Our customers move pallets between fixed stands and want to stop paying people to walk with them. We need a driverless low-lift pallet truck that finds its way by laser.

1. Carry 1,000 kg, centred 600 mm from the heel of the forks.
2. Take 1,200 x 1,000 mm pallets on three lengthwise runners, entered from the 1,000 mm end through openings 100 mm high. The stands suit forks 180 mm wide and 680 mm over both. The forks must support the pallet's full length and stick out at most 50 mm.
3. Lift a full pallet at least 80 mm off the floor within 6 s.
4. Stand no more than 350 mm beyond the pallet's end, 800 mm wide and 450 mm high. Empty mass at most 200 kg.
5. Turn within a 2.3 m circle, loaded.
6. Travel at 0.9 m/s empty and 0.7 m/s loaded. Hold itself and a raised full load on a 5% slope without power.
7. Meet ISO 3691-4. Find a person standing or lying in its path.
8. Keep the load up if the power or any other supply fails, and let staff lower it by hand.
9. Work two hours between charges: 20 pallets an hour, each carried 50 m, with an empty return.
10. Last 250,000 full-load lifts in dry, dusty halls at 5 to 40 °C.
11. We expect to sell 200 a year, at a middle price.
12. The maker is an ordinary industrial-truck builder with metalworking, finishing and electrical assembly. Its suppliers offer castings, forgings, mouldings, profiles, machined parts, hydraulics, drives and controls.

---

**What 350 mm beyond the pallet does to the truck**

The hard limit is depth. Drive, steering, lift, battery and safety electronics must all fit between the pallet and a front at most 350 mm away. I measure x forward from the body's rear wall. The heel's load face is at x −25 and swings 12 mm further back midway through the lift, so the front may reach x 313.

The payload weighs 9.81 kN and acts at x −625. The drive wheel stands at x 110 and the load rollers at x −662 with the forks down. Each roller then carries 9.81 × 735 / 772 / 2 = 4.67 kN of payload, within its 700 kg rating.

**One steered wheel in the middle**

Two driven wheels at the sides could steer by speed difference. They need two motors, reducers and brakes, and they take the side bays where pump and battery can stand. One central wheel, steered 92° each way, lets the truck turn about the middle of its roller axle.

A motor standing on the steering gear is the usual drive. The gear's top is at 233 mm. A motor about 150 mm tall with the 95 mm scanner above it would end at 478 mm, over the limit. I put a frameless 85 mm motor inside the wheel instead. Two thin-section bearings run round its housing, and the whole unit sweeps a radius of only 97 mm.

- **Traction:** 2.4 N m through 25:1, less losses, gives 56 N m, or 56 / 0.085 = 660 N at the tyre. Rolling at an assumed 2% of 1,165 kg takes 230 N. At 3,000 rpm the empty truck does 1.07 m/s. Grip for braking limits it to 0.8 m/s loaded.
- **Steering:** turning the loaded tyre on the spot takes about 0.7 × 2,070 N × 56 mm / 4 = 20 N m. The servo gives 0.48 × 50 × 5, less 8%, or 110 N m. A crossed roller ring carries the wheel unit.
- **Holding:** a 5% slope pulls with 571 N. The 6 N m brake holds 6 × 25 / 0.085 = 1,765 N, so grip decides: 0.5 × 2.07 kN = 1.03 kN.

Ballast would add grip, but the mass limit leaves only 35 kg for it. Two sprung castors steady the body's corners. Their springs take just 220 N together, so the tyre keeps the rest.

**Forks that pass a 100 mm opening**

The fork tops lie at 85 mm, which leaves 15 mm of headroom. Each fork is a 5 mm S235 channel, open below, with room for the linkage. Its worst bending, with the forks down, is 4.67 × 0.739 − 4.09 × 1.142² / 2 = 0.78 kN m. On a section modulus of 13.1 cm³ that is 60 MPa, and the rod's reaction adds about 30 MPa. An 80 mm roller reaches the underside of the fork's top, so the top has a slot over it.

**Which way the rollers swing**

Each roller hangs on a lever. Pivoted on the body side, the lever would carry the roller from x −662 to about −591 as the forks rise. The load would then overhang the rollers and take about 0.48 kN off the drive wheel. I pivot it on the tip side, at x −822. The roller moves back to x −733, and the raised load adds 9.81 × 108 / 843 = 1.26 kN to the drive wheel.

The rods must therefore push. Each carries 4.67 × 160 / 35 = 21 kN. A plain 28 mm bar over 779 mm buckles at about 103 kN, and the 16.4 mm relief behind its thread takes about 100 MPa, against S355's 355. The rod ends in a yoke that straddles the roller, and two M20 nuts set each fork level.

**One cylinder for both forks**

Upper links and lower rockers of equal length form a parallelogram, so the forks stay level through their 116 mm of lift. The cylinder needs 9.81 × 140 / 101 = 13.6 kN at the bottom and 9.81 × 140 / 70.8 = 19.4 kN at the top, plus the frame's weight. A 50 mm bore gives 29.4 kN at 150 bar.

An electric screw would avoid oil. But the closed pins are only 192 mm apart with 69 mm of stroke, which leaves 123 mm for both eyes, nut and thrust bearing. Its motor and brake would have to crowd in beside it. A pump pack can stand in the side bay and reach the cylinder by hose.

The cylinder stands on the right. A 42 x 5.5 mm torque tube takes half the effort across: 743 N m midway through the lift, or 73 MPa in shear. A web and the screwed deck brace the plates round the cylinder's foot.

The pivots are 42CrMo4 pins in PTFE-lined bushes. They bear about 27 MPa in the rod eyes, 36 in the yokes and 40 at the cylinder, against 120 allowed.

**Seeing a person on the floor**

The safety scanner on the roof sees over someone lying down. A second one, 80 mm deep, would have to fit between the wheel's sweep at x 207 and the shell's inside at x 253. That is 46 mm, or 66 mm with the brief's whole depth used. I fit two ultrasonic safety sensors behind the front window instead, 113 mm above the floor, each turned 15° outward.

Their fields reach 1.25 m. The shortest warning, at the pallet's edge, is about 1.1 m ahead of the bumper. If the tyre grips at 0.5, the loaded truck with its forks fully raised slows at 0.5 × 2,070 / 1,165 = 0.89 m/s². Lower forks put less load on the tyre, so it must travel with them up. From 0.8 m/s it needs 0.16 s × 0.8 + 0.8² / (2 × 0.89) = 0.49 m on the level, and about 0.9 m down 5%.

In a turn the pallet's inner side cuts in over ground further out. The fields' outer corners lie 0.71 m from the truck's middle line. Steered 10°, the path's edge would lie 1.02 m out there; the fields cover it up to 4.5°. Full speed therefore ends at 3°, with the edge at 0.63 m: a narrow land on the steering gear's cam holds the straight switch on only that far. The fields meet this edge from 0.86 m ahead of the bumper, and the pallet follows 0.32 m behind the bumper. After a stop or turn the truck therefore keeps to 0.3 m/s for 0.86 + 0.32 = 1.18 m, say 1.2 m.

**Processes for 200 a year**

- Chassis, forks and levers are mostly laser-cut plate, welded, with pivots reamed in line afterwards. That needs no casting tools and puts the accuracy where the pins are. Highly loaded links are S355.
- Most wheel parts are turned, and the steering gears hobbed.
- The top cover is vacuum-formed ABS, which needs one cheap tool and draft on its sides.
- The bumper rail is extruded, because its slot runs its whole length.
- Lamp frames and sensor holders are printed in nylon.

**Bought parts, cables and hose**

Motors, reducers, brake, cylinder, pump, battery, scanner and safety relay are bought. The 48 V, 15 Ah battery holds 720 Wh. I estimate 185 W on the brief's duty, so 80% of the charge lasts about three hours.

The wheel's leads cross the steering in two spiral cables inside the hollow bearing. One slack loop serves the fork sensors. It is tied at half the lift's height, so it bends alike at both ends. A DN4 hose loops at 40 mm radius to a burst valve in the cylinder.

**Building and mending it**

The linkages are built on the bench and go into the forks from below. The forks are then pinned to the chassis. The drive module drops in from above, followed by torque tube, pump, tray, shell, battery and cover. The side panels unhook at any fork height.

The tyre cannot be changed in place. The gear's screws come out through the tray, the body is hoisted off the wheel unit, and the tyre is pressed off on the bench. I accept that as the price of a motor in the wheel.

**Check against the brief**

1. **Payload:** met by calculation. With the truck's own share each roller carries 4.96 of its 6.87 kN, and the cylinder pushes about 20 of 29.4 kN. The forks reach 90 MPa and the web's weld an estimated 155, against S235's 235. The screwed deck is part of the structure, so no load may be lifted without it.
2. **Pallet entry:** met, with 15 mm of headroom, forks 180 mm wide and 680 mm over both, and support over the pallet's full length. The tips stick out 30 mm, of 50 allowed.
3. **Lift:** met, 116 − 15 = 101 mm clear in 4.5 s, where 80 mm in 6 s is asked.
4. **Size and mass:** met, at 318 mm beyond the pallet (330 midway through the lift, where the forks swing back), 724 wide over the shell, 403 high and an estimated 165 kg; the limits are 350, 800, 450 and 200 kg.
5. **Turning:** met, 2.08 m of 2.3 m with the forks raised, their worst position.
6. **Speed:** met body first and within 3° of straight, from 1.2 m after a stop or turn, 1.07 and 0.8 m/s against 0.9 and 0.7; missed forks first, where the truck is held to 0.3 m/s. Would the buyer accept that if the 50 m runs are driven body first? **Slope:** to be tested, since it rests on the assumed grip.
7. **People:** missed in part, and ISO 3691-4 with it; the standard's other clauses still have to be checked one by one.
   - Straight ahead, body first, detection is to be tested.
   - Ground beside the beams at the front corners, and ground reached in turns, is watched for a lying person only by unrated sensors and the bumper edge. More ultrasonic safety sensors must watch it, with an evaluation unit for every two; their number, angles and room are still open.
   - The fork end has no personnel scanner. It needs rated detection; how this fits the forks and tells a pallet from a person has to be worked out.
   - In these cases the relay holds the truck to 0.3 m/s. Full speed ends at 3° of steering, where the rated fields still cover the whole path. To be tested: that the straight switch lets go by 4.5°, and that the truck keeps its line within 3°.
   - The open gap behind the heel can trap a finger, so, except by hand, the forks move only while the scanner sees nobody within 0.9 m of the body's front and sides. A flexible cover must close the gap, since lowering by hand leaves fingers unguarded; a trial fit has to show that it follows the 116 mm of lift and lets the side panels unhook.
8. **Load holding:** met for a power cut by the check valve, and for a burst hose by the burst valve. A hose leak under 4 l/min is missed: it lets the forks sink, at worst within about 2 s. The check valve, and the lowering valve with the flow control that keeps lowering from shutting the burst valve, must move onto the cylinder, between burst valve and hose, with a second hose from the flow control back to the tank. A layout must show their room and the hand knob's reach. A hexagon key through a panel slot lowers the forks.
9. **Two hours' work:** to be tested.
10. **250,000 lifts:** to be tested. The tightest weld, at the web's upper end, has an estimated range of 155 MPa against 169 allowed for 300,000 lifts. That 8% is too thin for an estimate, so a finer stress calculation must come before release. **Dust and 5 to 40 °C:** not shown; the wheel motor's heat at 40 °C has to be worked out, and bushes and sensors tried in dust.
11. **Price:** not costed; parts and labour have to be priced for 200 a year.

**Unwatched ground, a sinking load and a finger trap**

The model that follows has none of these changes yet. The added detection, the valves on the cylinder, the gap's cover and the finer stress calculation for the web's weld each hold up release; the forks-first speed waits for the buyer's answer.

design.py (build123d, millimetres) builds the pieces and their assembly, and ends with product, the parts list, where each made piece names the folder of its shop programs. Its other words: bodies: what moves as one, the first standing still; joins: how the copies of a body hold; joints: a tree, each at 0 in the pose drawn; stops: copies that meet at the end of a range; loops: pins that close a linkage; couples: gears, screws, belts and cables; rolls: how it runs on the floor; springs: their two ends; cables: drawn only; order: each copy with the way it comes from, and how far; show: about six seconds of the product at work; along: threaded on before the wire is fixed; carries: the load of its use; yearly: how many are made in a year; spec: the ratings, loads, sizes and flows of such a product; drives: what moves each axis; tools: tool points with their payload; unit: two parts of one bought reducer or screw. Part 1 of 5:

FILE: design.py
"""Laser-guided pallet robot, 1,000 kg. x runs from the fork tips to the body, 0 at the body's rear wall; +y is its left."""

import math
from functools import cache

from build123d import *


# ---------------------------------------------------------------- forks and heel
# These wide forks take the 1200 x 1000 pallet on three runners (EUR 3), from its 1000 end. They are not for the 800 pallet, and cross no bottom boards.
FORK_Y, FORK_W, FORK_T, FORK_BEND = 250, 180, 5, 5
FORK_TOP, FORK_LOW, FORK_L = 85, 15, 1230
HEEL_X, HEEL_T, HEEL_EDGE = -25, 15, 128
HEEL_TOP, HEEL_SHOULDER = 214, 252
HEEL_GUARD = (124, 212, 278)  # from, to, height: it covers a slot in the rear wall
TIP_R, TIP_T, TIP_LOW = 60, 15, 48
TIP_L = 150
TIP_RECESS_X, TIP_RECESS_D, TIP_RECESS_DEEP = -1175, 70, 5
SLOT_L, SLOT_W = 57, 82  # over the load roller
RIB_XS, RIB_SCREW_Y = (-228, -950), 24
RIB_T, RIB_LOW, RIB_ARCH, RIB_CABLE, RIB_TAP = 12, 18, (64, 52), (66, 36), (6, 13)
DOUBLER = (52, 41, 12)  # length, height, thickness
DOUBLER_LOW = 24  # its lower edge under the pin
ENTRY_X, ENTRY_Z, ENTRY_D, ENTRY_W = -1150, 24, 36, 40
ENTRY_T, ENTRY_SCREWS, ENTRY_SLEEVE = 3, ((38, -9), (38, 9)), (8.2, 12)
TIP_SENSOR_X, TIP_SENSOR_Z, TIP_SENSOR_PITCH = -1239, 62, 16  # its face lies in the skirt, 3 behind the nose
TIP_WINDOW = (17, 16)  # width and height, round the whole face
HEEL_CABLE_Y, HEEL_SENSOR_Z, SPLITTER, SPLITTER_Z = 306, 50, (24, 20, 7), 56
CLIP, CLIP_LIFT, FORK_LEAD_Z, FORK_CLIP_XS = (14, 12, 1.5), 3.5, 26, (-760, -620, -470, -330)  # cable clips: pad, height of the cable; places
HEEL_LEAD_Z = 165
TIP_ROOT = HEEL_X - FORK_L + TIP_L
TIP_CENTRE = HEEL_X - FORK_L + TIP_R
TIP_TAPER = math.degrees(math.atan2(FORK_W / 2, TIP_L - TIP_R) - math.asin(TIP_R / math.hypot(FORK_W / 2, TIP_L - TIP_R)))
FORK_INSIDE = FORK_W / 2 - FORK_T

# ---------------------------------------------------------------- lift linkage, points as (x, z)
ROLLER_X, ROLLER_D, ROLLER_W = -662, 80, 70
LINK = (140, 58)  # lift frame to chassis, upper and lower link alike; the forks rise twice its height
ROCKER_AT, LEVER_AT, LUG_AT = (-62, 58), (-822, 58), (45, 200)  # pivots in the lift frame
ROCKER_CRANK, LEVER_CRANK = (19, -30), (0, -35)  # rod pins from their pivots
# With 1,000 kg the cylinder pushes 14 kN lowered and 20 kN raised: 123 bar with friction, and 134 bar with 1,100 kg.
RAM_FOOT, RAM_CRANK = (185, 58), (-97, -34)  # the cylinder's foot, and its head from the torque tube
LINK_HOLLOW = (-52, -67, -30)  # the link plates pass the barrel's end here
PIN, ROD_PIN, RAM_PIN, SHAFT_PIN, PIN_PLAY = 20, 20, 25, 30, 0.04  # no bush bears over 41 MPa at the rated load
TIGHT = {"bush": 0.04, "roller bearing": 0.015, "rotor bearing": 0.01, "wheel bearing": 0.01, "tyre": 0.09}  # interference on the diameter
SPIGOT_PLAY = 0.15  # in milled seats
BUSH_OD, BUSH_L, ROD_BUSH_OD, RAM_BUSH_OD, TUBE_BUSH = 23, 20, 23, 28, (34, 25)  # wrapped bushes to ISO 3547
TUBE, LEVER_TUBE, TORQUE_TUBE, WELD_GAP = (40, 9), (32, 5), (42, 5.5), 0.2  # diameter and wall
ARM_T, ARM_Y, BOSS_L = 15, 180, 55
COLLAR, WELD_BEVEL = 30, 7  # radius of arm and cranks round the rocker's tube; the arm's seat is bevelled on both faces, to be welded through
ARM_HORN, CRANK_HORN = 7, 12  # the upper horn's tip, ahead of the tube's crown
CRANK_T, LINK_T, LEVER_T, LUG_T, EYE_T, YOKE_T = 15, 12, 12, 20, 20, 15
EYE_W = 2 * EYE_T  # each rod ends in two eye plates side by side
SIDE_PLAY, END_PLAY = 1, 1.5  # beside each eye, and along each pin and load roller: room for welding, plate tolerance and paint
SHIM = (PIN + 0.1, 28, 1)  # DIN 988; it keeps a roller's core off the lever
SHAFT_OUT, KEEPER_SLOT = (10, 2), 4  # the pivot shaft's ends beyond the side plates; depth of its slot
KEEPER, KEEPER_RISE, KEEPER_PITCH = (26, 42, 5), 8, 24  # axle holder after DIN 15058
SET_GROOVE = (6.5, 0.8)  # width and depth, for a set screw's tip
LUG_LOW, LUG_DEEP = 106, 40
LEVER_Y, YOKE_Y, YOKE_L, YOKE_H = ROLLER_W / 2 + SHIM[2] + END_PLAY / 2, 51, 292, 29  # inner faces from the fork's middle
BLOCK, BLOCK_HOLE, EYE_L = (50, 30), 21, 75
ROD_D, ROD_THREAD, ROD_THREAD_L, ROD_SET = 28, 20, 95, 6  # its length can be set by 6 each way
ROD_NUT, JAM_NUT = (30, 18), (30, 10)  # across flats, height
RAM_D, RAM_BORE, RAM_ROD, RAM_BARREL, RAM_PORT, RAM_BOSS = 58, 50, 20, 168, 64, 40
RAM_WEB, RAM_WEB_X = (8, 150), 210


def plus(a, b):
    return (a[0] + b[0], a[1] + b[1])


ARM_AT, TUBE_AT = plus(ROCKER_AT, LINK), plus(LUG_AT, LINK)  # pivots in the chassis
RAM_HEAD = plus(TUBE_AT, RAM_CRANK)
ROD_FRONT, ROD_BACK = plus(ROCKER_AT, ROCKER_CRANK), plus(LEVER_AT, LEVER_CRANK)
ROLLER_AT = (ROLLER_X, ROLLER_D / 2)
LEVER_ARM = (ROLLER_AT[0] - LEVER_AT[0], ROLLER_AT[1] - LEVER_AT[1])
ROD_SPAN, RAM_CLOSED = math.dist(ROD_FRONT, ROD_BACK), math.dist(RAM_FOOT, RAM_HEAD)
SWING = 2 * math.atan2(LINK[1], LINK[0])
RAM_RAISED = plus(TUBE_AT, (RAM_CRANK[0] * math.cos(SWING) + RAM_CRANK[1] * math.sin(SWING), RAM_CRANK[1] * math.cos(SWING) - RAM_CRANK[0] * math.sin(SWING)))
STROKE, LIFT = math.dist(RAM_FOOT, RAM_RAISED) - RAM_CLOSED, 2 * LINK[1]
ROD_L = ROD_SPAN - EYE_L - YOKE_L + BLOCK[0] + JAM_NUT[1] + ROD_SET
FORK_TUBE_L = 2 * (FORK_INSIDE - DOUBLER[2] - SIDE_PLAY)  # rocker and lever have their bushes close to the fork's walls
AXLE_L = 2 * (LEVER_Y + LEVER_T)

# ---------------------------------------------------------------- outside of the body
REAR_HALF, CORNER = 340, (179, 362)  # the sides flare toward the front
NOSE_X, NOSE_R, NOSE_ANGLE, NOSE_RUN = 255, 1250, 15, 12
PANEL_T, PANEL_LOW, PANEL_TOP, PANEL_REAR_TOP = 2, 23, 280, 292
SEAM, PANEL_STEP = 151, 100  # along the side
VENT, VENT_AT, VENT_PITCH, VENTS = (66, 4), (101, 220), 14.5, 5
SWITCH_AT, SWITCH_CUT, SOCKET_AT, SOCKET_D = (114, 158), (14, 29), (136, 155), 16
WINDOW, WINDOW_Z, EYELET, EYELET_Z = (136, 52), 113, (38, 19), 165.5
LAMP_ANGLE, LAMP_LOW, LAMP_INNER, LAMP_OUTER, LAMP_LEAN = 11, 236, -72, 55, 0.68
RAIL, RAIL_Z, RAIL_ANGLE = (15, 26), 42, 15.3
EDGE_DEEP, EDGE_CAP = 23, 3
PANEL_FLANGE, PANEL_SCREW_Y, PANEL_SCREW_ZS = 25, 325, (165, 260)
PANEL_STUD, PANEL_HOOK = ((11, 2.7), (7, 2.5), (5, 7)), (7.6, 10)  # DIN 923: head, shoulder, thread; the slot that hangs on it: width, drop
FOOT_SCREW_AT, FOOT_PAD, FOOT_TAP = 135, 16, (4, 10)  # along the side; width of the base's pads, and their thread
RAIL_SCREWS, EDGE_LEAD = (-14, -7, 0, 7, 14), 8.2  # degrees along the front
SHELL_RIB, SHELL_RIB_ANGLE = (20, 4), 14.2
RIB_TOP_SCREWS, RIB_SCREW_IN = (-2, 2), 13
LAMP_SCREW, LAMP_BACK, LAMP_POST, LAMP_Z = (-10.5, 27), -17, 42, 249
LAMP_BOARD, LENS_T, LENS_RIM = (96, 22), 2, 4
ARC_X = NOSE_X - NOSE_R
FLARE = math.degrees(math.atan2(CORNER[1] - REAR_HALF, CORNER[0]))
_c, _s = math.cos(math.radians(NOSE_ANGLE)), math.sin(math.radians(NOSE_ANGLE))
CHEEK = (ARC_X + NOSE_R * _c - NOSE_RUN * _s, NOSE_R * _s + NOSE_RUN * _c)

COVER_LOW, COVER_TOP, COVER_EDGE, COVER_CROWN = 265, 350, 325, (252, 346)
COVER_T, COVER_DRAFT, COVER_GAP = 3, 3, 1.2
COVER_ROUND, BOSS_ROUND, BROW_ROUND = 5, 7, 10
BROW = ((40, 291), (-50, 363))  # the chamfer along the front, from the nose
POCKET_Z, POCKET = 319, ((118, 264), (300, 264), (300, 430), (70, 430), (96, 322))
FIELD_Z, FIELD = 338, (62, 72)
BOSS_Z, BOSS, BOSS_BROW = 361, ((117, 60), (264, 39)), ((30, 328), (-42, 372))  # it runs out flush with the front
LIDAR_X, LIDAR_HOLE, LIDAR_D, LIDAR_CAP, LIDAR_TOP = 180, 78, 70, 74, 403
STOP_AT, KEY_AT, PANEL_HOLE = (178, 304), (141, 305), 22.3  # 22 mm controls to IEC 60947-5-1
POST_AT, POST_HOLE = (128, 20), 5.5
LIDAR_CAP_T, STOP_HEAD, KEY_TURN = 10, (31, 21), 72
LIDAR_BASE, LIDAR_H = (80, 45), 95  # a safety scanner of the 80 x 80 x 95 class; its body lies under the cover
COVER_SCREW_Y, COVER_SCREW_Z, COVER_BLOCK = 310, 283, (12, 18, 22)  # the raised heel plate leaves these screws free

# ---------------------------------------------------------------- chassis, all
BASE_Z, BASE_T, BASE_IN, BASE_HALF, WALL_T = 25, 8, 4.5, 355, 6
TOWER_Y, TOWER_T, SIDE_Y, SIDE_T = 128, 8, 198, 10
SIDE_FRONT, SIDE_TOP, HORN, TOWER_FRONT = 212, 290, (130, 150), 221
SIDE_SLOT_AT, SIDE_SLOT = (80, 62), (100, 30)
BAR, BAR_H, BAR_XS, DECK_Z, DECK_T, DECK_HALF = 16, 20, (14, 227), 205, 12, 134
DECK_SCREW_YS = (-115, -70, 70, 115)
SHELF, SHELF_Z = (194, 128, 6), 95
CASTOR_X, CASTOR_D, CASTOR_W, CASTOR_TRAIL, CASTOR_PITCH = 130, 60, 24, 18, 54
ACCESS_D, HOSE_HOLE, LINK_SLOT_TOP = 34, (157, 116), 266
LOOP_SLOT = (18, 14)  # width, and how far it reaches past both ends of the cable's travel
LOOP_SLOT_Y, LIFT_SWITCH_Y, LIFT_SWITCH_ZS = -112, -88, (110, 234)  # the heel plate covers the first when lowered, the second when raised
LIFT_SWITCH_L = WALL_T + 7  # its face is 3 from the heel plate
FLOOR, LOOP_Z = BASE_Z + BASE_T, SPLITTER_Z + LIFT / 2
SLOT_Y = (TOWER_Y + TOWER_T + SIDE_Y) / 2  # plane of the upper links and the cylinder
SIDE_OUT = SIDE_Y + SIDE_T
CASTOR_Y = SIDE_OUT + SHELF[1] / 2
DECK_TOP = DECK_Z + DECK_T

# ---------------------------------------------------------------- steering
STEER_X, STEER_RANGE = 110, 92
SLEW_BORE, SLEW_OD, SLEW_B, SLEW_PITCH, SLEW_Z = 80, 165, 22, 124, 186
SLEW_INNER, SLEW_OUTER, SLEW_N = 97, 148, 10  # screw circles
MODULE, GEAR_TEETH, PINION_TEETH, BACKLASH = 2, 100, 20, 0.1
GEAR_Z, GEAR_W, GEAR_HUB, GEAR_BORE, PINION_ANGLE = 219, 14, 112, 72, 52.2
STOP_R, STOP_PIN, STOP_REAMER = 76, (8, 16), 7.98
HOME_R, HOME_ANGLE, STRAIGHT_R, STRAIGHT_ANGLE, STRAIGHT_BAND = 93, 236, 95, 130, 3  # a socket passes between each switch's nut and the bearing
ZERO_SWITCH, STRAIGHT_SWITCH, SWITCH_GAP, LOCK_NUT_T = (8, 30, 13), (12, 45, 17), 1, 4  # thread, length, nut across flats
CAM_D, CAM_H, GEAR_SINK = 194, 3, 9  # the switches read a cam under the teeth; the screws' counterbores
TABLE_D, TABLE_T, TABLE_SEAT, TABLE_TAP, SPIGOT, DECK_BORE = 121, 13, 1, (5, 8.3), 3, 130
COIL_R, COIL_TURNS, COIL_DS, COIL_EASE = 26, 2.5, (8, 7), 6  # two spiral cables in the gear's bore, power and signals; extra rise at their ends
COIL_FOOT, COIL_SCREWS, COIL_SOCKET_ANGLE = (14, 5, 11), ((-6, 7), (6, 7)), 85  # radius at the middle and at the ends, height
SERVO_D, SERVO_PILOT, SERVO_PCD, SERVO_SHAFT, SERVO_L = 60, 40, 52, 14, 160  # 60 mm planetary reducer
SERVO_REDUCER_L, SERVO_MOTOR = 62, 40  # the square motor turns a flat to the tyre, and clears it by 11
PINION_HUB, PINION_LOW, PINION_SINK = 28, 209, (20, 5)
DECK_CABLE = (30, -103, 14)  # x, y, diameter
GEAR_SPAN = MODULE * (GEAR_TEETH + PINION_TEETH) / 2
PINION_AT = (GEAR_SPAN * math.cos(math.radians(PINION_ANGLE)), GEAR_SPAN * math.sin(math.radians(PINION_ANGLE)))
TABLE_Z = SLEW_Z - TABLE_T

# ---------------------------------------------------------------- wheel drive: lengths along the axle from the tyre's middle
WHEEL_D, WHEEL_W, HUB_D, HUB_ENDS, HUB_PCD = 170, 56, 144, (-30, 28), 134.5
WHEEL_BEARING, WHEEL_BEARING_AT = (100, 125, 13), (-22, 7)  # 61820-2RS C3
LEG_IN, LEG_T, LEG_R, LEG_HALF, LEG_SEAT, LEG_SLOT = -34, 15, 62, 42, 2, (22, 33)
MOTOR_LEAD, LEAD_PITCH, LEAD_R, LEAD_TURN = 3.6, 4.4, 38, -43  # three cores of 2.5 mm2 and the Hall sensors' lead; where they leave the winding, and where they turn upward
LEAD_XS = [(k - 1.5) * LEAD_PITCH for k in range(4)]
BEND = 3.3  # least bend radius of a cable, in diameters
HOUSING_FLANGE, HOUSING_PCD, HOUSING_END, HOUSING_WALL = 114, 101, 20, 13
STATOR_D, STATOR_L, STATOR_AT, STATOR_BORE, ROTOR_BORE, WINDING = 85, 23, -23.5, 63, 51, 5.5
ROTOR_BEARING, ROTOR_BEARING_AT = (15, 28, 7), (-43, 9)  # 61902-2RS
WAVE_WASHER = (23, 27.6, 0.3, 1.4)  # bore, outside, sheet, fitted height; 3.4 high when free
SHAFT_D, SHAFT_ENDS, ENCODER_SHAFT, KEY, KEY_AT_SHAFT = 11, (-93, 36), 8, (4, 10), (-58, 28)
BRAKE_D, BRAKE_L, BRAKE_PCD, ENCODER_PITCH = 87, 36.3, 72, 44
REDUCER_D, REDUCER_FLANGE, REDUCER_PCD, REDUCER_END, OUTPUT_PCD, RATIO = 80, (108, 6), 92, 64, 50, 25
REDUCER_PILOT, REDUCER_FLOAT, WHEEL_SEAT_PLAY = 50, 0.5, 0.06  # the wheel bearings' inner rings stand still, so their seat is f7; the aluminium housing fills it when 50 K warm
CAP_D, CAP_FLANGE_T, CAP_T = 94, 10, 7
AXLE_Z = WHEEL_D / 2
LEG_OUT = LEG_IN - LEG_T
LEG_TOP = TABLE_Z + TABLE_SEAT - AXLE_Z

# ---------------------------------------------------------------- electrics
TRAY_X, TRAY_T, TRAY_SKIRT, STANDOFF = (10, 160), 4, 33, 35
TRAY_POSTS = ((34, -121), (34, 121), (150, -121), (150, 121))
GROMMET = (16, 20, 24, 2)  # bore, hole, flange, its thickness
KEY_HOLE = 12  # steered to 90, 54, 18, -18 and -54 degrees, the gear's screws come under two holes in the tray, pair by pair
WHEEL_SOCKET, WHEEL_PLUG, RING_NUT = (16, 13, 17, 15), (18.5, 7, 42), (20, 2.5)  # thread, its length, body, its depth; diameter, from, to
CONTROLLER_AT, CONTROLLER, RELAY_AT, RELAY = (57, 14), (86, 110, 45), (90, 106), (84, 45, 72)
BOARD_AT, BOARD, BOARD_HOLES, BOARD_POST = (91, -88), (100, 64), (92, 56), 8
BOARD_PLUGS = {  # on the interface board
    "supply": (33, 24), "left lamp": (20, 24), "brake": (7, 24), "controller": (-20, 24), "relay": (12.5, -11), "rescue": (12.5, 10),
    "pump": (33, -24), "right lamp": (20, -24), "speaker": (7, -24), "forks": (-6, -24), "raised": (-22, -24), "lowered": (-35, -24), "zero": (-41, 0),
}
MAST_T, MAST_X, MAST_HALF, MAST_TOP, MAST_SCREW, LIDAR_PITCH = 5, (136, 155, 220), 55, LIDAR_TOP - LIDAR_H, (144, 48), (26, 56)
SCAN_X, SCAN_T, SCAN_HALF, SCAN_Z, SCAN_PITCH, SCAN_FOOT, SCAN_TAB = 210, 3, 40, 105, 60, (201, 60), 14
RECESS_HALF = 62  # the flat back of the recess behind the front window
ULTRASONIC, ULTRASONIC_TOE, ULTRASONIC_BED = (13, 27, 21), 15, 0.3  # two safety sensors in that recess; each is turned outward, and bedded in silicone
HOLDER, HOLDER_Y, HOLDER_SEAT, HOLDER_SCREW = (20, 54, 22), 46, (-1.5, 12), (4.5, 23)  # seat and screws from the middle of its back
HOLDER_WINDOW, HOLDER_GROOVE = (11, 20, 14), 5  # the sensor's M8 plug passes the window, and its lead lies in the groove
HOLDER_PEG, HOLDER_PEG_PITCH, HOLDER_PEG_HOLE = (3.6, 2.5), 30, 4  # two pegs locate it on the bracket
EVALUATOR, EVALUATOR_AT, EVALUATOR_EAR = (75, 105, 35), (184, 130), (24, 63)  # the sensors' evaluation unit, inside the right tower plate
DRIVE_XS, DRIVE_Z, DRIVE = (126, 174), 192, (44, 80, 72)
PUMP_AT, PUMP_PITCH, MANIFOLD, PUMP_MOTOR, TANK = (52, 200), (66, -20), (80, 36, 76), (72, 104), (68, 72)
BATTERY, BATTERY_X, BATTERY_PITCH, BATTERY_EAR_Z, BATTERY_EAR_T = (180, 122, 162), 100, 90, 279, 8
CONVERTER_AT, CONVERTER, CONVERTER_SCREWS = (172, 135), (92, 62, 26), ((-38, -23), (38, 23))
CONTACTOR_X, CONTACTOR, FUSE_AT, FUSE = 192, (44, 34, 52), (292, 60), (26, 46, 26)  # the fuses sit on the rear wall, behind the left panel
SCANNER, CAMERA, TIP_SENSOR = (40, 70, 38), (36, 17, 39), (26, 11, 15)
EAR, EAR_T = 12, 3  # mounting lugs of the bought boxes
DRIVE_EARS = [(-17.5, s * (DRIVE[1] + EAR) / 2) for s in (-1, 1)]
BRIDGE, BRIDGE_AT, BRIDGE_T, BRIDGE_PITCH, BRIDGE_TAP = (50, 80, 24), (189, 170, 304), 2, 28, (4, 8)  # troughs over the upper links
STRAP, STRAP_YS, STRAP_Z = (4.8, 1.3), (-32, 0), 18  # a cable tie's width and thickness; where two close each trough
TIE_BORE, TIE_LIFT, TIE_STEM, LANE_R = 14, 10.5, (5, 6), 4.4  # push-mount ties: loop, height of its middle, stem; the leads from its middle
FRONT_TIE_ZS, RISER_TIES, SLOT_TIE_X = (148, 118), ((202, 190), (202, 280)), 75  # in side and tower plates
FLOOR_TIE, WALL_TIE, MAST_TIE = (120, 165), (45, 172), (211, 47)
LOOP_TIE = (104, LOOP_Z)  # inside the right tower plate; it holds the body's end of the forks' cable loop
TRAY_Z = DECK_TOP + STANDOFF
TRAY_TOP = TRAY_Z + TRAY_T
SHELF_TOP = SHELF_Z + SHELF[2]

# ---------------------------------------------------------------- ISO metric threads
PITCH = {3: 0.5, 4: 0.7, 5: 0.8, 6: 1, 8: 1.25, 20: 2.5}
CORE = {3: 2.5, 4: 3.3, 5: 4.2, 6: 5, 8: 6.8}
CLEAR = {3: 3.4, 4: 4.5, 5: 5.5, 6: 6.6, 8: 9}
HEAD = {3: 5.5, 4: 7, 5: 8.5, 6: 10, 8: 13}
HEX_HEAD = {8: (13, 5.3)}  # across flats, height
SOCKET = {3: 2.5, 4: 3, 5: 4, 6: 5}
SINK = {5: (10, 5.4), 6: (11, 6.5)}  # counterbores
SUNK_HEAD = 13.5  # countersink for ISO 10642 M6
CIRCLIP = {20: (19, 1.2, 2.6, 4), 25: (23.9, 1.2, 3, 4.4)}  # DIN 471: groove, thickness, back, lugs
LOW = (Align.CENTER, Align.CENTER, Align.MIN)
HIGH = (Align.CENTER, Align.CENTER, Align.MAX)
SIDES = (-1, 1)


# ================================================================ sketching aids
def outline(*corners):
    """A face through corners (x, y) or (x, y, radius)."""
    points, edges, stops = [Vector(*c[:2]) for c in corners], [], []
    for k, corner in enumerate(corners):
        p = points[k]
        a, b = (points[k - 1] - p).normalized(), (points[(k + 1) % len(points)] - p).normalized()
        r, half = (corner[2] if len(corner) > 2 else 0), math.radians(a.get_angle(b)) / 2
        run = r / math.tan(half) if r else 0
        stops.append((p + a * run, p + (a + b).normalized() * (r / math.sin(half) - r) if r else None, p + b * run))
    for k, (start, middle, end) in enumerate(stops):
        if (start - stops[k - 1][2]).length > 1e-6:
            edges.append(Edge.make_line(stops[k - 1][2], start))
        if middle is not None:
            edges.append(Edge.make_three_point_arc(start, middle, end))
    face = Face(Wire(edges))
    return face if face.normal_at().Z > 0 else -face


def belt(*pulleys):
    """The face inside a belt laid anticlockwise round pulleys (x, y, radius); a negative radius is a hollow, 0 a corner."""
    runs, edges = [], []
    for (x0, y0, r0), (x1, y1, r1) in zip(pulleys, pulleys[1:] + pulleys[:1]):
        way = math.atan2(y1 - y0, x1 - x0) - math.asin((r1 - r0) / math.hypot(x1 - x0, y1 - y0))
        out = Vector(math.sin(way), -math.cos(way))
        runs.append((Vector(x0, y0) + out * r0, Vector(x1, y1) + out * r1))
    for k, (start, end) in enumerate(runs):
        if pulleys[k][2]:
            edges.append(Edge.make_tangent_arc(runs[k - 1][1], runs[k - 1][1] - runs[k - 1][0], start))
        edges.append(Edge.make_line(start, end))
    return Face(Wire(edges))


def strip(t, r, *path):
    """The section of bent sheet: one face follows the path, the metal lies to its left. A corner may name its own inside radius."""
    points = [Vector(*p[:2]) for p in path]
    ways = [(b - a).normalized() for a, b in zip(points, points[1:])]
    near, far = [], []
    for k, p in enumerate(points):
        a, b = ways[max(k - 1, 0)], ways[min(k, len(ways) - 1)]
        q = p + Vector(-(a + b).Y, (a + b).X) * (t / (1 + a.dot(b)))
        inside = path[k][2] if len(path[k]) > 2 else r
        radii = (0, 0) if k in (0, len(ways)) else (inside + t, inside) if a.cross(b).Z > 0 else (inside, inside + t)
        near.append((p.X, p.Y, radii[0]))
        far.append((q.X, q.Y, radii[1]))
    return outline(*near, *far[::-1])


def mirrored(*half):
    """Corners of one half, then of the other, about x = 0."""
    return (*half, *((-c[0], *c[1:]) for c in half[::-1]))


def ring_of(pcd, n, start=0):
    return [(pcd / 2 * math.cos(math.radians(start + 360 * k / n)), pcd / 2 * math.sin(math.radians(start + 360 * k / n))) for k in range(n)]


def grid_of(dx, dy):
    return [(i * dx / 2, j * dy / 2) for i in SIDES for j in SIDES]


def turned(*steps):
    """Half section of a round piece in (radius, z), from corners (diameter, z)."""
    return outline(*((d / 2, z) for d, z in steps))


def drill_depth(d, depth):
    """A blind thread is drilled two pitches deeper."""
    return depth + 2 * PITCH[d]


@cache
def tapped(d, depth):
    """A blind tapped hole, down from z = 0."""
    floor = -drill_depth(d, depth)
    with BuildPart() as hole:
        with BuildSketch(Plane.XZ):
            add(turned((0, 0), (d, 0), (d, -depth), (CORE[d], -depth), (CORE[d], floor), (0, floor - 0.3 * CORE[d])))
        revolve(axis=Axis.Z)
    return hole.part


def facing(point, way):
    """A place whose z points along way."""
    return Plane(origin=point, z_dir=way).location


def across(at, y, way):
    """For a round piece that starts at y and points along way * y."""
    return Pos(at[0], y, at[1]) * Rot(-90 * way, 0, 0)


def on_front(angle, out=0, z=0):
    """A place on the front arc; its x points outward."""
    return Pos(ARC_X, 0, z) * Rot(0, 0, angle) * Pos(NOSE_R + out, 0, 0)


def on_side(s, z, out=0):
    """A place on the right side panel, s from its rear corner; its z points outward."""
    return Pos(0, -REAR_HALF, 0) * Rot(0, 0, -FLARE) * Pos(s, -out, z) * Rot(90, 0, 0)


def xy(place):
    return (place.position.X, place.position.Y)


def teeth(count):
    """A spur gear's outline, pressure angle 20 degrees, a tooth on +x."""
    pitch, alpha = MODULE * count / 2, math.radians(20)
    base, root, tip = pitch * math.cos(alpha), pitch - 1.25 * MODULE, pitch + MODULE
    involute = lambda a: math.tan(a) - a
    half = lambda r: (math.pi * MODULE / 2 - BACKLASH) / (2 * pitch) + involute(alpha) - involute(math.acos(min(base / r, 1)))
    at = lambda r, a: Vector(r * math.cos(a), r * math.sin(a))
    low, edges = max(base, root + 0.25 * MODULE), []
    for k in range(count):
        a, b = 2 * math.pi * k / count, 2 * math.pi * (k + 1) / count
        flank = (low, (low + tip) / 2 - 0.15 * MODULE, tip)
        edges += [
            Edge.make_three_point_arc(*(at(r, a - half(r)) for r in flank)),
            Edge.make_line(at(tip, a - half(tip)), at(tip, a + half(tip))),
            Edge.make_three_point_arc(*(at(r, a + half(r)) for r in flank[::-1])),
            Edge.make_three_point_arc(at(low, a + half(low)), at(root, (a + b) / 2), at(low, b - half(low))),
        ]
    return Face(Wire(edges))


# ================================================================ lift frame
@cache
def make_fork():
    half = FORK_W / 2
    with BuildPart() as fork:
        with BuildSketch(Plane.YZ.offset(TIP_ROOT)):
            add(strip(FORK_T, FORK_BEND, (half, FORK_LOW), (half, FORK_TOP), (-half, FORK_TOP), (-half, FORK_LOW)))
        extrude(amount=HEEL_X - TIP_ROOT)
        with BuildSketch(Plane.XY.offset(FORK_TOP)):
            with Locations((ROLLER_X, 0)):
                RectangleRounded(SLOT_L, SLOT_W, 4)
        extrude(amount=-FORK_T, mode=Mode.SUBTRACT)
        with Locations(*[(x, s * RIB_SCREW_Y, FORK_TOP) for x in RIB_XS for s in SIDES]):
            CounterSinkHole(CLEAR[6] / 2, SUNK_HEAD / 2, FORK_T, 90)
        with BuildSketch(Plane.XZ):
            with Locations(ROCKER_AT, LEVER_AT):
                Circle(PIN / 2)
        extrude(amount=half, both=True, mode=Mode.SUBTRACT)
    return fork.part


def tip_outline():
    return belt((TIP_ROOT, FORK_W / 2, 0), (TIP_CENTRE, 0, TIP_R), (TIP_ROOT, -FORK_W / 2, 0))


TIP_THREADS = [(TIP_SENSOR_X + s * TIP_SENSOR_PITCH / 2, 0, 3, 7) for s in SIDES] + [(ENTRY_X + x, y, 5, 9) for x, y in ENTRY_SCREWS]


@cache
def make_tip_plate():
    with BuildPart() as tip:
        with BuildSketch():
            add(tip_outline())
        extrude(amount=TIP_T)
        fillet([e for e in tip.edges().group_by(Axis.Z)[-1] if e.center().X < TIP_ROOT - 1], FORK_BEND + FORK_T)
        with Locations((TIP_RECESS_X, 0, TIP_T)):
            Cylinder(TIP_RECESS_D / 2, TIP_RECESS_DEEP, align=HIGH, mode=Mode.SUBTRACT)
        for x, y, d, depth in TIP_THREADS:
            add(facing((x, y, 0), (0, 0, -1)) * tapped(d, depth), mode=Mode.SUBTRACT)
    return tip.part


@cache
def make_tip_skirt():
    taper, top = math.radians(TIP_TAPER), FORK_TOP - TIP_T
    vee = FORK_T * math.sin(taper)  # its square ends butt on the channel's walls, and leave a V for the weld
    start = (TIP_ROOT - vee, FORK_W / 2 - vee * math.tan(taper))
    straight = math.dist(start, (TIP_CENTRE - TIP_R * math.sin(taper), TIP_R * math.cos(taper)))
    with BuildPart() as skirt:
        with BuildSketch(Plane.XY.offset(TIP_LOW)):
            add(strip(FORK_T, TIP_R - FORK_T, start, (TIP_CENTRE - TIP_R / math.sin(taper), 0), (start[0], -start[1])))
        extrude(amount=top - TIP_LOW)
        with BuildSketch(Plane((*start, 0), x_dir=(-math.cos(taper), -math.sin(taper), 0), z_dir=(-math.sin(taper), math.cos(taper), 0))):
            add(outline((0, FORK_LOW), (22, FORK_LOW), (straight - 4, TIP_LOW), (0, TIP_LOW)))
        cheek = extrude(amount=-FORK_T)
        mirror(cheek, Plane.XZ)
        with BuildSketch(Plane.XY.offset(top)):
            add(outline((TIP_CENTRE, 0), *((TIP_CENTRE - 2 * TIP_R, s * TIP_WINDOW[0]) for s in SIDES)))
        extrude(amount=-TIP_WINDOW[1], mode=Mode.SUBTRACT)
    return skirt.part


@cache
def make_heel_plate():
    half, notch = FORK_Y + FORK_W / 2, (ARM_Y - 3, ARM_Y + ARM_T + 3)
    inner, outer, high = HEEL_GUARD
    top = ((half, HEEL_EDGE, 5), (HEEL_SHOULDER, HEEL_TOP), (outer, high, 10), (inner, high, 10), (inner - 12, HEEL_TOP, 10))
    with BuildPart() as heel:
        with BuildSketch():
            add(outline(*mirrored((notch[0], FORK_LOW), (notch[0], 92, 4), (notch[1], 92, 4), (notch[1], FORK_LOW), (half, FORK_LOW, 3), *top)))
            with Locations(*[(s * SLOT_Y, LUG_LOW + LUG_DEEP / 2) for s in SIDES]):
                Rectangle(LUG_T + WELD_GAP, LUG_DEEP + WELD_GAP, mode=Mode.SUBTRACT)
            with Locations(*[(s * HEEL_CABLE_Y, 44) for s in SIDES]):
                SlotOverall(34, 15, rotation=90, mode=Mode.SUBTRACT)
            with Locations((0, HEEL_SENSOR_Z)):
                Circle(6, mode=Mode.SUBTRACT)  # M12 x 1
        extrude(amount=HEEL_T)
    return heel.part


@cache
def make_lift_lug():
    (x, z), high = LUG_AT, LUG_LOW + LUG_DEEP
    with BuildPart() as lug:
        with BuildSketch():
            add(outline((HEEL_X, LUG_LOW), (x - 13, LUG_LOW, 20), (x + 20, high + 4, 20), (x + 20, z + 20, 20), (x - 20, z + 20, 20), (x - 20, high, 12), (HEEL_X, high)))
            with Locations(LUG_AT):
                Circle(BUSH_OD / 2, mode=Mode.SUBTRACT)
        extrude(amount=LUG_T)
    return lug.part


def set_screw_hole(start, way, length):
    """An M6 thread from an edge into a pin's bore."""
    return facing(start, way) * Solid.make_cylinder(3, length)


@cache
def make_doubler():
    with BuildPart() as doubler:
        with BuildSketch():
            with Locations((0, DOUBLER[1] / 2 - DOUBLER_LOW)):
                RectangleRounded(DOUBLER[0], DOUBLER[1], 6)
            Circle(PIN / 2, mode=Mode.SUBTRACT)
        extrude(amount=DOUBLER[2])
        add(set_screw_hole((0, -DOUBLER_LOW, DOUBLER[2] / 2), (0, 1, 0), DOUBLER_LOW), mode=Mode.SUBTRACT)
    return doubler.part


@cache
def make_fork_rib():
    half, top, arch = FORK_INSIDE - SIDE_PLAY, FORK_TOP - FORK_T, RIB_ARCH[0] / 2
    with BuildPart() as rib:
        with BuildSketch():
            add(outline(*mirrored((arch, RIB_ARCH[1], 16), (arch, RIB_LOW, 3), (half, RIB_LOW, 3), (half, top, 8))))
            with Locations(*[(s * RIB_CABLE[0], RIB_CABLE[1]) for s in SIDES]):
                Circle(6, mode=Mode.SUBTRACT)
        extrude(amount=RIB_T)
        for s in SIDES:
            add(facing((s * RIB_SCREW_Y, top, RIB_T / 2), (0, 1, 0)) * tapped(*RIB_TAP), mode=Mode.SUBTRACT)
    return rib.part


@cache
def make_entry_bracket():
    half, top = ENTRY_W / 2 + 1 + ENTRY_T, FORK_TOP - TIP_T - ENTRY_Z
    with BuildPart() as bracket:
        with BuildSketch(Plane.YZ.offset(-16)):
            add(strip(ENTRY_T, ENTRY_T, (half, -12), (half, top), (-half, top), (-half, -12)))
        extrude(amount=64)
        with BuildSketch(Plane.XZ):
            add(outline((-16, top + 1), (-16, -12, 12), (14, -12, 12), (48, top - 18, 5), (48, top + 1)))
            Circle(4.2, mode=Mode.SUBTRACT)
        extrude(amount=half, both=True, mode=Mode.INTERSECT)
        with Locations(*[(x, y, top) for x, y in ENTRY_SCREWS]):
            Hole(CLEAR[5] / 2, ENTRY_T)
    return bracket.part


ENTRY_BORE, SLEEVE_L = ENTRY_SLEEVE[1] + 0.3, ENTRY_W + 1.9
ENTRY_SHAPE = ((ENTRY_BORE, 0), (ENTRY_D - 3, 0), (ENTRY_D, 1.5), (ENTRY_D, ENTRY_W - 1.5), (ENTRY_D - 3, ENTRY_W), (ENTRY_BORE, ENTRY_W))


@cache
def make_entry_roller():
    with BuildPart() as roller:
        with BuildSketch(Plane.XZ):
            add(turned(*ENTRY_SHAPE))
        revolve(axis=Axis.Z)
    return roller.part


@cache
def make_entry_sleeve():
    """The bolt clamps it between the bracket's cheeks, and the roller runs on it."""
    with BuildPart() as sleeve:
        Cylinder(ENTRY_SLEEVE[1] / 2, SLEEVE_L, align=LOW)
        Hole(ENTRY_SLEEVE[0] / 2)
    return sleeve.part


# ================================================================ linkage
def pivot_tube(d, wall, length, seat=BUSH_OD, deep=BUSH_L):
    """Thick tube with a bush seat, H7, in each end."""
    with BuildPart() as tube:
        Cylinder(d / 2, length, align=LOW)
        Cylinder(d / 2 - wall, length, align=LOW, mode=Mode.SUBTRACT)
        with Locations(Pos(0, 0, length), Rot(180, 0, 0)):
            CounterSinkHole(seat / 2, seat / 2 + 0.5, deep + 1, 90)
            with Locations((0, 0, -deep - 1)):
                Cone(0, (seat - 0.3) / 2, 0.3 * (seat - 0.3), align=HIGH, mode=Mode.SUBTRACT)  # the drill's point
    return tube.part


TORQUE_TUBE_L = 2 * (SIDE_Y - 1)


@cache
def make_torque_tube():
    return pivot_tube(*TORQUE_TUBE, TORQUE_TUBE_L, *TUBE_BUSH)


@cache
def make_rocker_tube():
    return pivot_tube(*TUBE, FORK_TUBE_L)


@cache
def make_lever_tube():
    return pivot_tube(*LEVER_TUBE, FORK_TUBE_L)


@cache
def make_rocker_boss():
    return pivot_tube(*TUBE, BOSS_L)


SEAT, LEVER_SEAT = (TUBE[0] + WELD_GAP) / 2, (LEVER_TUBE[0] + WELD_GAP) / 2  # where a plate sits on its tube


@cache
def make_link_plate():
    with BuildPart() as link:
        with BuildSketch():
            add(belt((0, 0, 31), (*RAM_CRANK, 24), (-LINK[0], -LINK[1], 20), (*RAM_CRANK, 21), LINK_HOLLOW))
            Circle((TORQUE_TUBE[0] + WELD_GAP) / 2, mode=Mode.SUBTRACT)
            for at, d in ((RAM_CRANK, RAM_PIN), ((-LINK[0], -LINK[1]), PIN)):
                with Locations(at):
                    Circle(d / 2, mode=Mode.SUBTRACT)
        extrude(amount=LINK_T)
    return link.part


def round_the_tube(horn, *pulleys):
    """A plate that grips over two thirds of the rocker's tube; the gap between its horns swings under the fork's top."""
    return belt((0, 0, 0), (-23, 6, 0), (-31, -2, 0), (0, 0, COLLAR), *pulleys, (horn, TUBE[0] / 2, 0))


def arm_outline():
    with BuildSketch() as arm:
        add(round_the_tube(ARM_HORN, (45, 18, 38), (*LINK, 28), (36, 50, -30)))  # it dips under the fork's top
        with Locations((0, 0), LINK):
            Circle(SEAT, mode=Mode.SUBTRACT)
    return arm.sketch.face()


@cache
def make_rocker_arm():
    """A K weld joins it to the tube, with a 5 fillet on the cranks' side. Its upper edge is in tension: the weld runs on past the horn to the tube's crown, and is ground flush there."""
    with BuildPart() as arm:
        extrude(arm_outline(), amount=ARM_T, dir=(0, 0, 1))
        with Locations(Pos(0, 0, ARM_T), Rot(180, 0, 0)):
            Cone(SEAT, SEAT + WELD_BEVEL, WELD_BEVEL, align=HIGH, mode=Mode.SUBTRACT)  # filled with weld
    return arm.part


@cache
def make_rocker_crank():
    with BuildPart() as crank:
        with BuildSketch():
            add(round_the_tube(CRANK_HORN, (*ROCKER_CRANK, 15), (26, 20, 0)))
            Circle(SEAT, mode=Mode.SUBTRACT)
            with Locations(ROCKER_CRANK):
                Circle(ROD_PIN / 2, mode=Mode.SUBTRACT)
        extrude(amount=CRANK_T)
    return crank.part


LEVER_NOSE = 22


@cache
def make_lever_plate():
    with BuildPart() as lever:
        with BuildSketch():
            add(belt((-18, -18, 0), (*plus(LEVER_CRANK, (-2, 3)), 18), (*LEVER_ARM, LEVER_NOSE), (18, 18, 0)))
            Circle(LEVER_SEAT, mode=Mode.SUBTRACT)
            with Locations(LEVER_CRANK):
                Circle(ROD_PIN / 2, mode=Mode.SUBTRACT)
            with Locations(LEVER_ARM):
                Circle(PIN / 2, mode=Mode.SUBTRACT)
        extrude(amount=LEVER_T)
        add(set_screw_hole((LEVER_ARM[0] + LEVER_NOSE, LEVER_ARM[1], LEVER_T / 2), (-1, 0, 0), LEVER_NOSE), mode=Mode.SUBTRACT)
    return lever.part


def rod_end(length, thickness, hollow):
    """A flat bar with a bushed eye, hollowed where it swings past a pivot."""
    r = YOKE_H / 2
    with BuildPart() as end:
        with BuildSketch():
            add(outline((length, -r), (length, r), (-math.copysign(r, length), r, r), (-math.copysign(r, length), -r, r)))
            with Locations(hollow[:2]):
                Circle(hollow[2], mode=Mode.SUBTRACT)
            Circle(ROD_BUSH_OD / 2, mode=Mode.SUBTRACT)
        extrude(amount=thickness)
    return end.part


@cache
def make_yoke_bar():
    return rod_end(YOKE_L, YOKE_T, (28, 21.5, 18))


@cache
def make_rod_eye():
    return rod_end(-EYE_L, EYE_T, (-18, 34, 25))


@cache
def make_yoke_block():
    """Two nuts on the rod clamp it, and set the fork level."""
    with BuildPart() as block:
        Box(BLOCK[0], 2 * YOKE_Y, BLOCK[1])
        Cylinder(BLOCK_HOLE / 2, BLOCK[0], rotation=(0, 90, 0), mode=Mode.SUBTRACT)
    return block.part


ROD_RELIEF = (16.4, 5)  # diameter, width


@cache
def make_push_rod():
    d, neck = ROD_THREAD, ROD_THREAD_L - ROD_RELIEF[1]
    with BuildPart() as rod:
        with BuildSketch(Plane.XZ):
            add(turned((0, 0), (d - 4, 0), (d, 2), (d, neck), (ROD_RELIEF[0], neck), (ROD_RELIEF[0], ROD_THREAD_L), (ROD_D - 2, ROD_THREAD_L), (ROD_D, ROD_THREAD_L + 1), (ROD_D, ROD_L), (0, ROD_L)))
        revolve(axis=Axis.Z)
    return rod.part


PIN_HEAD, PIN_TAIL, PIN_LEAD = (6, 3), 4, 1  # head: wider than the shank by, thick; length past the grip; lead-in
PIN_GRIPS = {  # diameter, grip
    "frame": (PIN, SIDE_OUT - TOWER_Y + END_PLAY),
    "link": (PIN, LUG_T + 2 * (SIDE_PLAY + LINK_T) + END_PLAY),
    "foot": (RAM_PIN, SIDE_OUT - TOWER_Y + END_PLAY),
    "ram": (RAM_PIN, LUG_T + 2 * (SIDE_PLAY + LINK_T) + END_PLAY),
    "crank": (ROD_PIN, EYE_W + 2 * (SIDE_PLAY + CRANK_T) + END_PLAY),
    "yoke": (ROD_PIN, 2 * (YOKE_Y + YOKE_T) + END_PLAY),
}
SET_FLOOR = PIN - 2 * SET_GROOVE[1]
GROOVED_PINS = {  # diameter, length; a groove at each end: floor, distance from the end, width
    "fork": (PIN - PIN_PLAY, FORK_W, SET_FLOOR, FORK_T + (DOUBLER[2] - SET_GROOVE[0]) / 2, SET_GROOVE[0]),
    "axle": (PIN - 0.01, AXLE_L, SET_FLOOR, (LEVER_T - SET_GROOVE[0]) / 2, SET_GROOVE[0]),  # g6, in the bearings' standing rings
}


def grooved_pin(kind):
    d, length, floor, inset, width = GROOVED_PINS[kind]
    with BuildPart() as pin:
        Cylinder(d / 2, length, align=LOW)
        chamfer(pin.edges().filter_by(GeomType.CIRCLE), PIN_LEAD)
        with BuildSketch(Plane.XY.offset(inset), Plane.XY.offset(length - inset - width)):
            Circle(d)
            Circle(floor / 2, mode=Mode.SUBTRACT)
        extrude(amount=width, mode=Mode.SUBTRACT)
    return pin.part

def headed_pin(kind):
    """The head bears on z = 0; a groove to DIN 471 follows the grip."""
    size, grip = PIN_GRIPS[kind]
    d, head, (groove, clip, *_) = size - PIN_PLAY, size + PIN_HEAD[0], CIRCLIP[size]
    with BuildPart() as pin:
        with BuildSketch(Plane.XZ):
            add(turned((0, -PIN_HEAD[1]), (head, -PIN_HEAD[1]), (head, 0), (d, 0), (d, grip), (groove, grip), (groove, grip + clip + 0.1), (d, grip + clip + 0.1), (d, grip + PIN_TAIL - PIN_LEAD), (d - 2 * PIN_LEAD, grip + PIN_TAIL), (0, grip + PIN_TAIL)))
        revolve(axis=Axis.Z)
    return pin.part


@cache
def make_frame_pin():
    return headed_pin("frame")


@cache
def make_link_pin():
    return headed_pin("link")


@cache
def make_foot_pin():
    return headed_pin("foot")


@cache
def make_ram_pin():
    return headed_pin("ram")


PIVOT_SHAFT_L, SHAFT_FLAT, KEEPER_ROOM = 2 * SIDE_OUT + sum(SHAFT_OUT), SHAFT_PIN / 2 - KEEPER_SLOT, KEEPER[2] + 0.5
KEEPER_Z = SHAFT_OUT[0] - KEEPER[2] / 2  # along the shaft
KEEPER_AT, KEEPER_HOLES = plus(TUBE_AT, (-SHAFT_FLAT - KEEPER[0] / 2, KEEPER_RISE)), [(-3, s * KEEPER_PITCH / 2) for s in SIDES]


@cache
def make_pivot_shaft():
    """The keeper lies in its slot, so it neither turns nor wanders in the side plates."""
    with BuildPart() as shaft:
        Cylinder((SHAFT_PIN - PIN_PLAY) / 2, PIVOT_SHAFT_L, align=LOW)
        chamfer(shaft.edges().filter_by(GeomType.CIRCLE), PIN_LEAD)
        with Locations((-SHAFT_PIN / 2, 0, KEEPER_Z)):
            Box(2 * KEEPER_SLOT, SHAFT_PIN, KEEPER_ROOM, mode=Mode.SUBTRACT)
    return shaft.part


@cache
def make_shaft_keeper():
    with BuildPart() as keeper:
        with BuildSketch():
            RectangleRounded(*KEEPER[:2], 2)
            with Locations(*KEEPER_HOLES):
                Circle(CLEAR[6] / 2, mode=Mode.SUBTRACT)
        extrude(amount=KEEPER[2])
    return keeper.part


@cache
def make_crank_pin():
    return headed_pin("crank")


@cache
def make_yoke_pin():
    return headed_pin("yoke")


@cache
def make_fork_pin():
    return grooved_pin("fork")


@cache
def make_roller_axle():
    return grooved_pin("axle")


# ================================================================ chassis
def plan(inset, rear, radius):
    """The body from above, inset from the panels' outside."""
    back = (-60, REAR_HALF - 60 * math.tan(math.radians(FLARE)))
    with BuildSketch() as body:
        with BuildLine():
            Polyline(CHEEK, CORNER, back, (back[0], -back[1]), (CORNER[0], -CORNER[1]), (CHEEK[0], -CHEEK[1]))
            ThreePointArc((CHEEK[0], -CHEEK[1]), (NOSE_X, 0), CHEEK)
        make_face()
        offset(amount=-inset, kind=Kind.INTERSECTION)
        split(bisect_by=Plane.YZ.offset(rear))
        fillet(body.vertices(), radius)
    face = body.sketch.face()
    return face if face.normal_at().Z > 0 else -face


def on_cheek(side, z):
    """The middle of the right (-1) or left (1) cut-off corner of the front; its z points outward."""
    (x0, y0), (x1, y1) = CORNER, CHEEK
    return facing(((x0 + x1) / 2, side * (y0 + y1) / 2, z), (y0 - y1, side * (x1 - x0), 0))


FOOT_Z, _foot = BASE_Z + BASE_T / 2, Plane(on_side(FOOT_SCREW_AT, 0))
PANEL_FEET = [facing((_foot.origin.X, -s * _foot.origin.Y, FOOT_Z), (_foot.z_dir.X, -s * _foot.z_dir.Y, 0)) for s in SIDES]
SHELL_FEET = [on_cheek(s, FOOT_Z) for s in SIDES]
BASE_PADS = [Pos(0, 0, -BASE_Z) * at * Pos(0, 0, -PANEL_T) for at in PANEL_FEET + SHELL_FEET]  # panels and shell are screwed to them from outside
CONTACTOR_SCREWS = [(CONTACTOR_X, SLOT_Y + s * (CONTACTOR[1] + EAR) / 2) for s in SIDES]
SCAN_FEET = [(SCAN_FOOT[0], s * SCAN_FOOT[1]) for s in SIDES]


@cache
def make_base_plate():
    with BuildPart() as base:
        with BuildSketch():
            add(plan(BASE_IN, 0, 3))
            Rectangle(2 * NOSE_X, 2 * BASE_HALF, mode=Mode.INTERSECT)  # the front shell slides over it
            with Locations((STEER_X, 0)):
                Circle(99, mode=Mode.SUBTRACT)
            with Locations(*[(CASTOR_X, s * CASTOR_Y) for s in SIDES]):
                Circle(54, mode=Mode.SUBTRACT)
            with Locations(*CONTACTOR_SCREWS, *SCAN_FEET):
                Circle(2, mode=Mode.SUBTRACT)  # M4
            with Locations(FLOOR_TIE):
                Circle(TIE_STEM[0] / 2, mode=Mode.SUBTRACT)
            for pad in map(Plane, BASE_PADS):
                with Locations(Pos(pad.origin.X, pad.origin.Y) * Rot(0, 0, math.degrees(math.atan2(pad.z_dir.Y, pad.z_dir.X)))):
                    Rectangle(BASE_IN, FOOT_PAD, align=(Align.MAX, Align.CENTER))
        extrude(amount=BASE_T)
        add([pad * tapped(*FOOT_TAP) for pad in BASE_PADS], mode=Mode.SUBTRACT)
    return base.part


FUSE_SCREWS = [plus(FUSE_AT, (s * (FUSE[1] + EAR) / 2, 0)) for s in SIDES]
WALL_THREADS = [(s * PANEL_SCREW_Y, z, 5) for s in SIDES for z in PANEL_SCREW_ZS] + [(*p, 4) for p in FUSE_SCREWS]
WALL_HOLES = [(s * y, z, d) for s in SIDES for y, z, d in ((COVER_SCREW_Y, COVER_SCREW_Z, CLEAR[6]), (*WALL_TIE, TIE_STEM[0]))]  # the cover has room to grow when warm


@cache
def make_rear_wall():
    half, inner, outer, arm = REAR_HALF - BASE_IN, TOWER_Y + TOWER_T + 2, SIDE_Y - 1, ARM_Y - 2
    with BuildPart() as wall:
        with BuildSketch():
            add(outline(*mirrored((half, FLOOR), (half, PANEL_REAR_TOP, 3))))
            for s in SIDES:  # lug and rocker pass; the step is the forks' lower stop
                add(outline(*[(s * y, *rest) for y, *rest in ((inner, LUG_LOW, 3), (arm, LUG_LOW), (arm, FLOOR + 6, 1), (outer, FLOOR + 6, 1), (outer, LINK_SLOT_TOP, 3), (inner, LINK_SLOT_TOP, 3))]), mode=Mode.SUBTRACT)
            with Locations((LOOP_SLOT_Y, LOOP_Z)):
                SlotOverall(LIFT + 2 * LOOP_SLOT[1], LOOP_SLOT[0], rotation=90, mode=Mode.SUBTRACT)
            for y, z, d in WALL_THREADS + WALL_HOLES + [(LIFT_SWITCH_Y, z, 12) for z in LIFT_SWITCH_ZS]:
                with Locations((y, z)):
                    Circle(d / 2, mode=Mode.SUBTRACT)
        extrude(amount=WALL_T)
    return wall.part


PAD = (10, 3)
HORN_TOP = COVER_TOP - COVER_T - PAD[1]
PUMP_SCREWS = [(s * PUMP_PITCH[0] / 2, s * PUMP_PITCH[1] / 2) for s in SIDES]
SIDE_PIVOTS = ((ARM_AT, PIN), (RAM_FOOT, RAM_PIN), (TUBE_AT, SHAFT_PIN))
BRIDGE_XS, TIE_DEEP = [BRIDGE_AT[0] + s * BRIDGE_PITCH / 2 for s in SIDES], TIE_STEM[1] + 1
SIDE_THREADS = (
    [(*plus((x, DRIVE_Z), ear), 4) for x in DRIVE_XS for ear in DRIVE_EARS]
    + [(*plus(PUMP_AT, p), 6) for p in PUMP_SCREWS]
    + [(*plus(KEEPER_AT, p), 6) for p in KEEPER_HOLES]
    + [(BATTERY_X + s * BATTERY_PITCH / 2, BATTERY_EAR_Z, 6) for s in SIDES]
)
EVALUATOR_EARS = [(s * EVALUATOR_EAR[0], -s * EVALUATOR_EAR[1]) for s in SIDES]
EVALUATOR_SCREWS = [plus(EVALUATOR_AT, (x, -y)) for x, y in EVALUATOR_EARS]


def tie_holes(x, t):
    """Drilled into a plate's front edge."""
    d = TIE_STEM[0]
    return [facing((x, z, t / 2), (1, 0, 0)) * make_round((0, 0), (d, 0), (d, -TIE_DEEP), (0, -TIE_DEEP - 0.3 * d)) for z in FRONT_TIE_ZS]


@cache
def make_side_plate():
    with BuildPart() as side:
        with BuildSketch():
            add(outline((WALL_T, FLOOR), (SIDE_FRONT, FLOOR), (SIDE_FRONT, BRIDGE_AT[2], 3), (HORN[1], BRIDGE_AT[2], 8), (HORN[1], HORN_TOP, 3), (HORN[0], HORN_TOP, 3), (HORN[0], SIDE_TOP, 8), (22, SIDE_TOP, 5), (22, COVER_LOW - 3, 5), (WALL_T, COVER_LOW - 3)))
            for at, d in (*SIDE_PIVOTS, *((at, TIE_STEM[0]) for at in RISER_TIES)):
                with Locations(at):
                    Circle(d / 2, mode=Mode.SUBTRACT)
            with Locations(LUG_AT, RAM_HEAD, HOSE_HOLE):
                Circle(ACCESS_D / 2, mode=Mode.SUBTRACT)
            with Locations(SIDE_SLOT_AT):
                SlotOverall(*SIDE_SLOT, mode=Mode.SUBTRACT)
            for x, z, d in SIDE_THREADS:
                with Locations((x, z)):
                    Circle(d / 2, mode=Mode.SUBTRACT)
        extrude(amount=SIDE_T)
        add([facing((x, BRIDGE_AT[2], SIDE_T / 2), (0, 1, 0)) * tapped(*BRIDGE_TAP) for x in BRIDGE_XS], mode=Mode.SUBTRACT)
        add(tie_holes(SIDE_FRONT, SIDE_T), mode=Mode.SUBTRACT)
        with Locations(facing((SLOT_TIE_X, FLOOR, SIDE_T / 2), (0, -1, 0))):
            Cylinder(TIE_STEM[0] / 2, SIDE_SLOT_AT[1] - FLOOR, align=HIGH, mode=Mode.SUBTRACT)
    return side.part


@cache
def make_tower_plate():
    front = BAR_XS[1] + BAR / 2
    with BuildPart() as tower:
        with BuildSketch():
            add(outline((WALL_T, FLOOR), (TOWER_FRONT, FLOOR), (TOWER_FRONT, 160, 10), (front, 176, 5), (front, DECK_Z), (70, DECK_Z), (62, 178, 8), (32, 178, 5), (32, DECK_Z), (WALL_T, DECK_Z)))
            for at, d in SIDE_PIVOTS[:2]:
                with Locations(at):
                    Circle(d / 2, mode=Mode.SUBTRACT)
            with Locations((80, 64)):
                SlotOverall(100, 36, mode=Mode.SUBTRACT)
            with Locations(*[plus(CONVERTER_AT, p) for p in CONVERTER_SCREWS]):
                Circle(CLEAR[4] / 2, mode=Mode.SUBTRACT)
            with Locations(*EVALUATOR_SCREWS):
                Circle(2, mode=Mode.SUBTRACT)  # M4
            with Locations(LOOP_TIE):
                Circle(TIE_STEM[0] / 2, mode=Mode.SUBTRACT)
        extrude(amount=TOWER_T)
        add(tie_holes(TOWER_FRONT, TOWER_T), mode=Mode.SUBTRACT)
    return tower.part


@cache
def make_cross_bar():
    with BuildPart() as bar:
        Box(BAR, 2 * TOWER_Y, BAR_H, align=HIGH)
        with Locations(*[(0, y) for y in DECK_SCREW_YS]):
            Hole(3)  # M6
    return bar.part


@cache
def make_ram_boss():
    with BuildPart() as boss:
        Cylinder(RAM_BOSS / 2, LUG_T, align=LOW)
        Hole(RAM_PIN / 2)
    return boss.part


@cache
def make_ram_web():
    """It ties tower and side plate together, from the cylinder's foot up to the front cross bar."""
    with BuildPart() as web:
        Box(RAM_WEB[0], SIDE_Y - TOWER_Y - TOWER_T, RAM_WEB[1], align=LOW)
    return web.part


@cache
def make_shelf():
    with BuildPart() as shelf:
        with Locations((WALL_T + SHELF[0] / 2 - CASTOR_X, 0)):
            Box(*SHELF, align=HIGH)
        fillet(shelf.edges().filter_by(Axis.Z).group_by(Axis.X)[-1], 8)
        with Locations(*grid_of(CASTOR_PITCH, CASTOR_PITCH)):
            CounterSinkHole(CLEAR[6] / 2, SUNK_HEAD / 2, SHELF[2], 90)
    return shelf.part


# ================================================================ steering
def polar(r, angle):
    return (r * math.cos(math.radians(angle)), r * math.sin(math.radians(angle)))


DECK_SCREWS = [(x - STEER_X, y) for x in BAR_XS for y in DECK_SCREW_YS]
SERVO_SCREWS = [plus(PINION_AT, p) for p in ring_of(SERVO_PCD, 4, PINION_ANGLE + 45)]
SLEW_SCREWS, GEAR_SCREWS = ring_of(SLEW_OUTER, SLEW_N), ring_of(SLEW_INNER, SLEW_N)
DECK_THREADS = SLEW_SCREWS + [(x - STEER_X, y) for x, y in TRAY_POSTS + tuple(xy(on_front(a, -RIB_SCREW_IN)) for a in RIB_TOP_SCREWS)]
SLEW_SEAT, SLEW_SINK = SLEW_OD + SPIGOT_PLAY, SLEW_Z + SLEW_B - DECK_Z
STOP_ANGLE = -90
DECK_SWITCHES = ((polar(HOME_R, HOME_ANGLE), ZERO_SWITCH[0]), (polar(STRAIGHT_R, STRAIGHT_ANGLE), STRAIGHT_SWITCH[0]))
DECK_CORNERS = ((WALL_T + 1, DECK_HALF, 5), (BAR_XS[1] + BAR / 2 + 2, DECK_HALF, 8), (BAR_XS[1] + BAR / 2 + 2, 80, 20), (NOSE_X - 6, 58, 10))
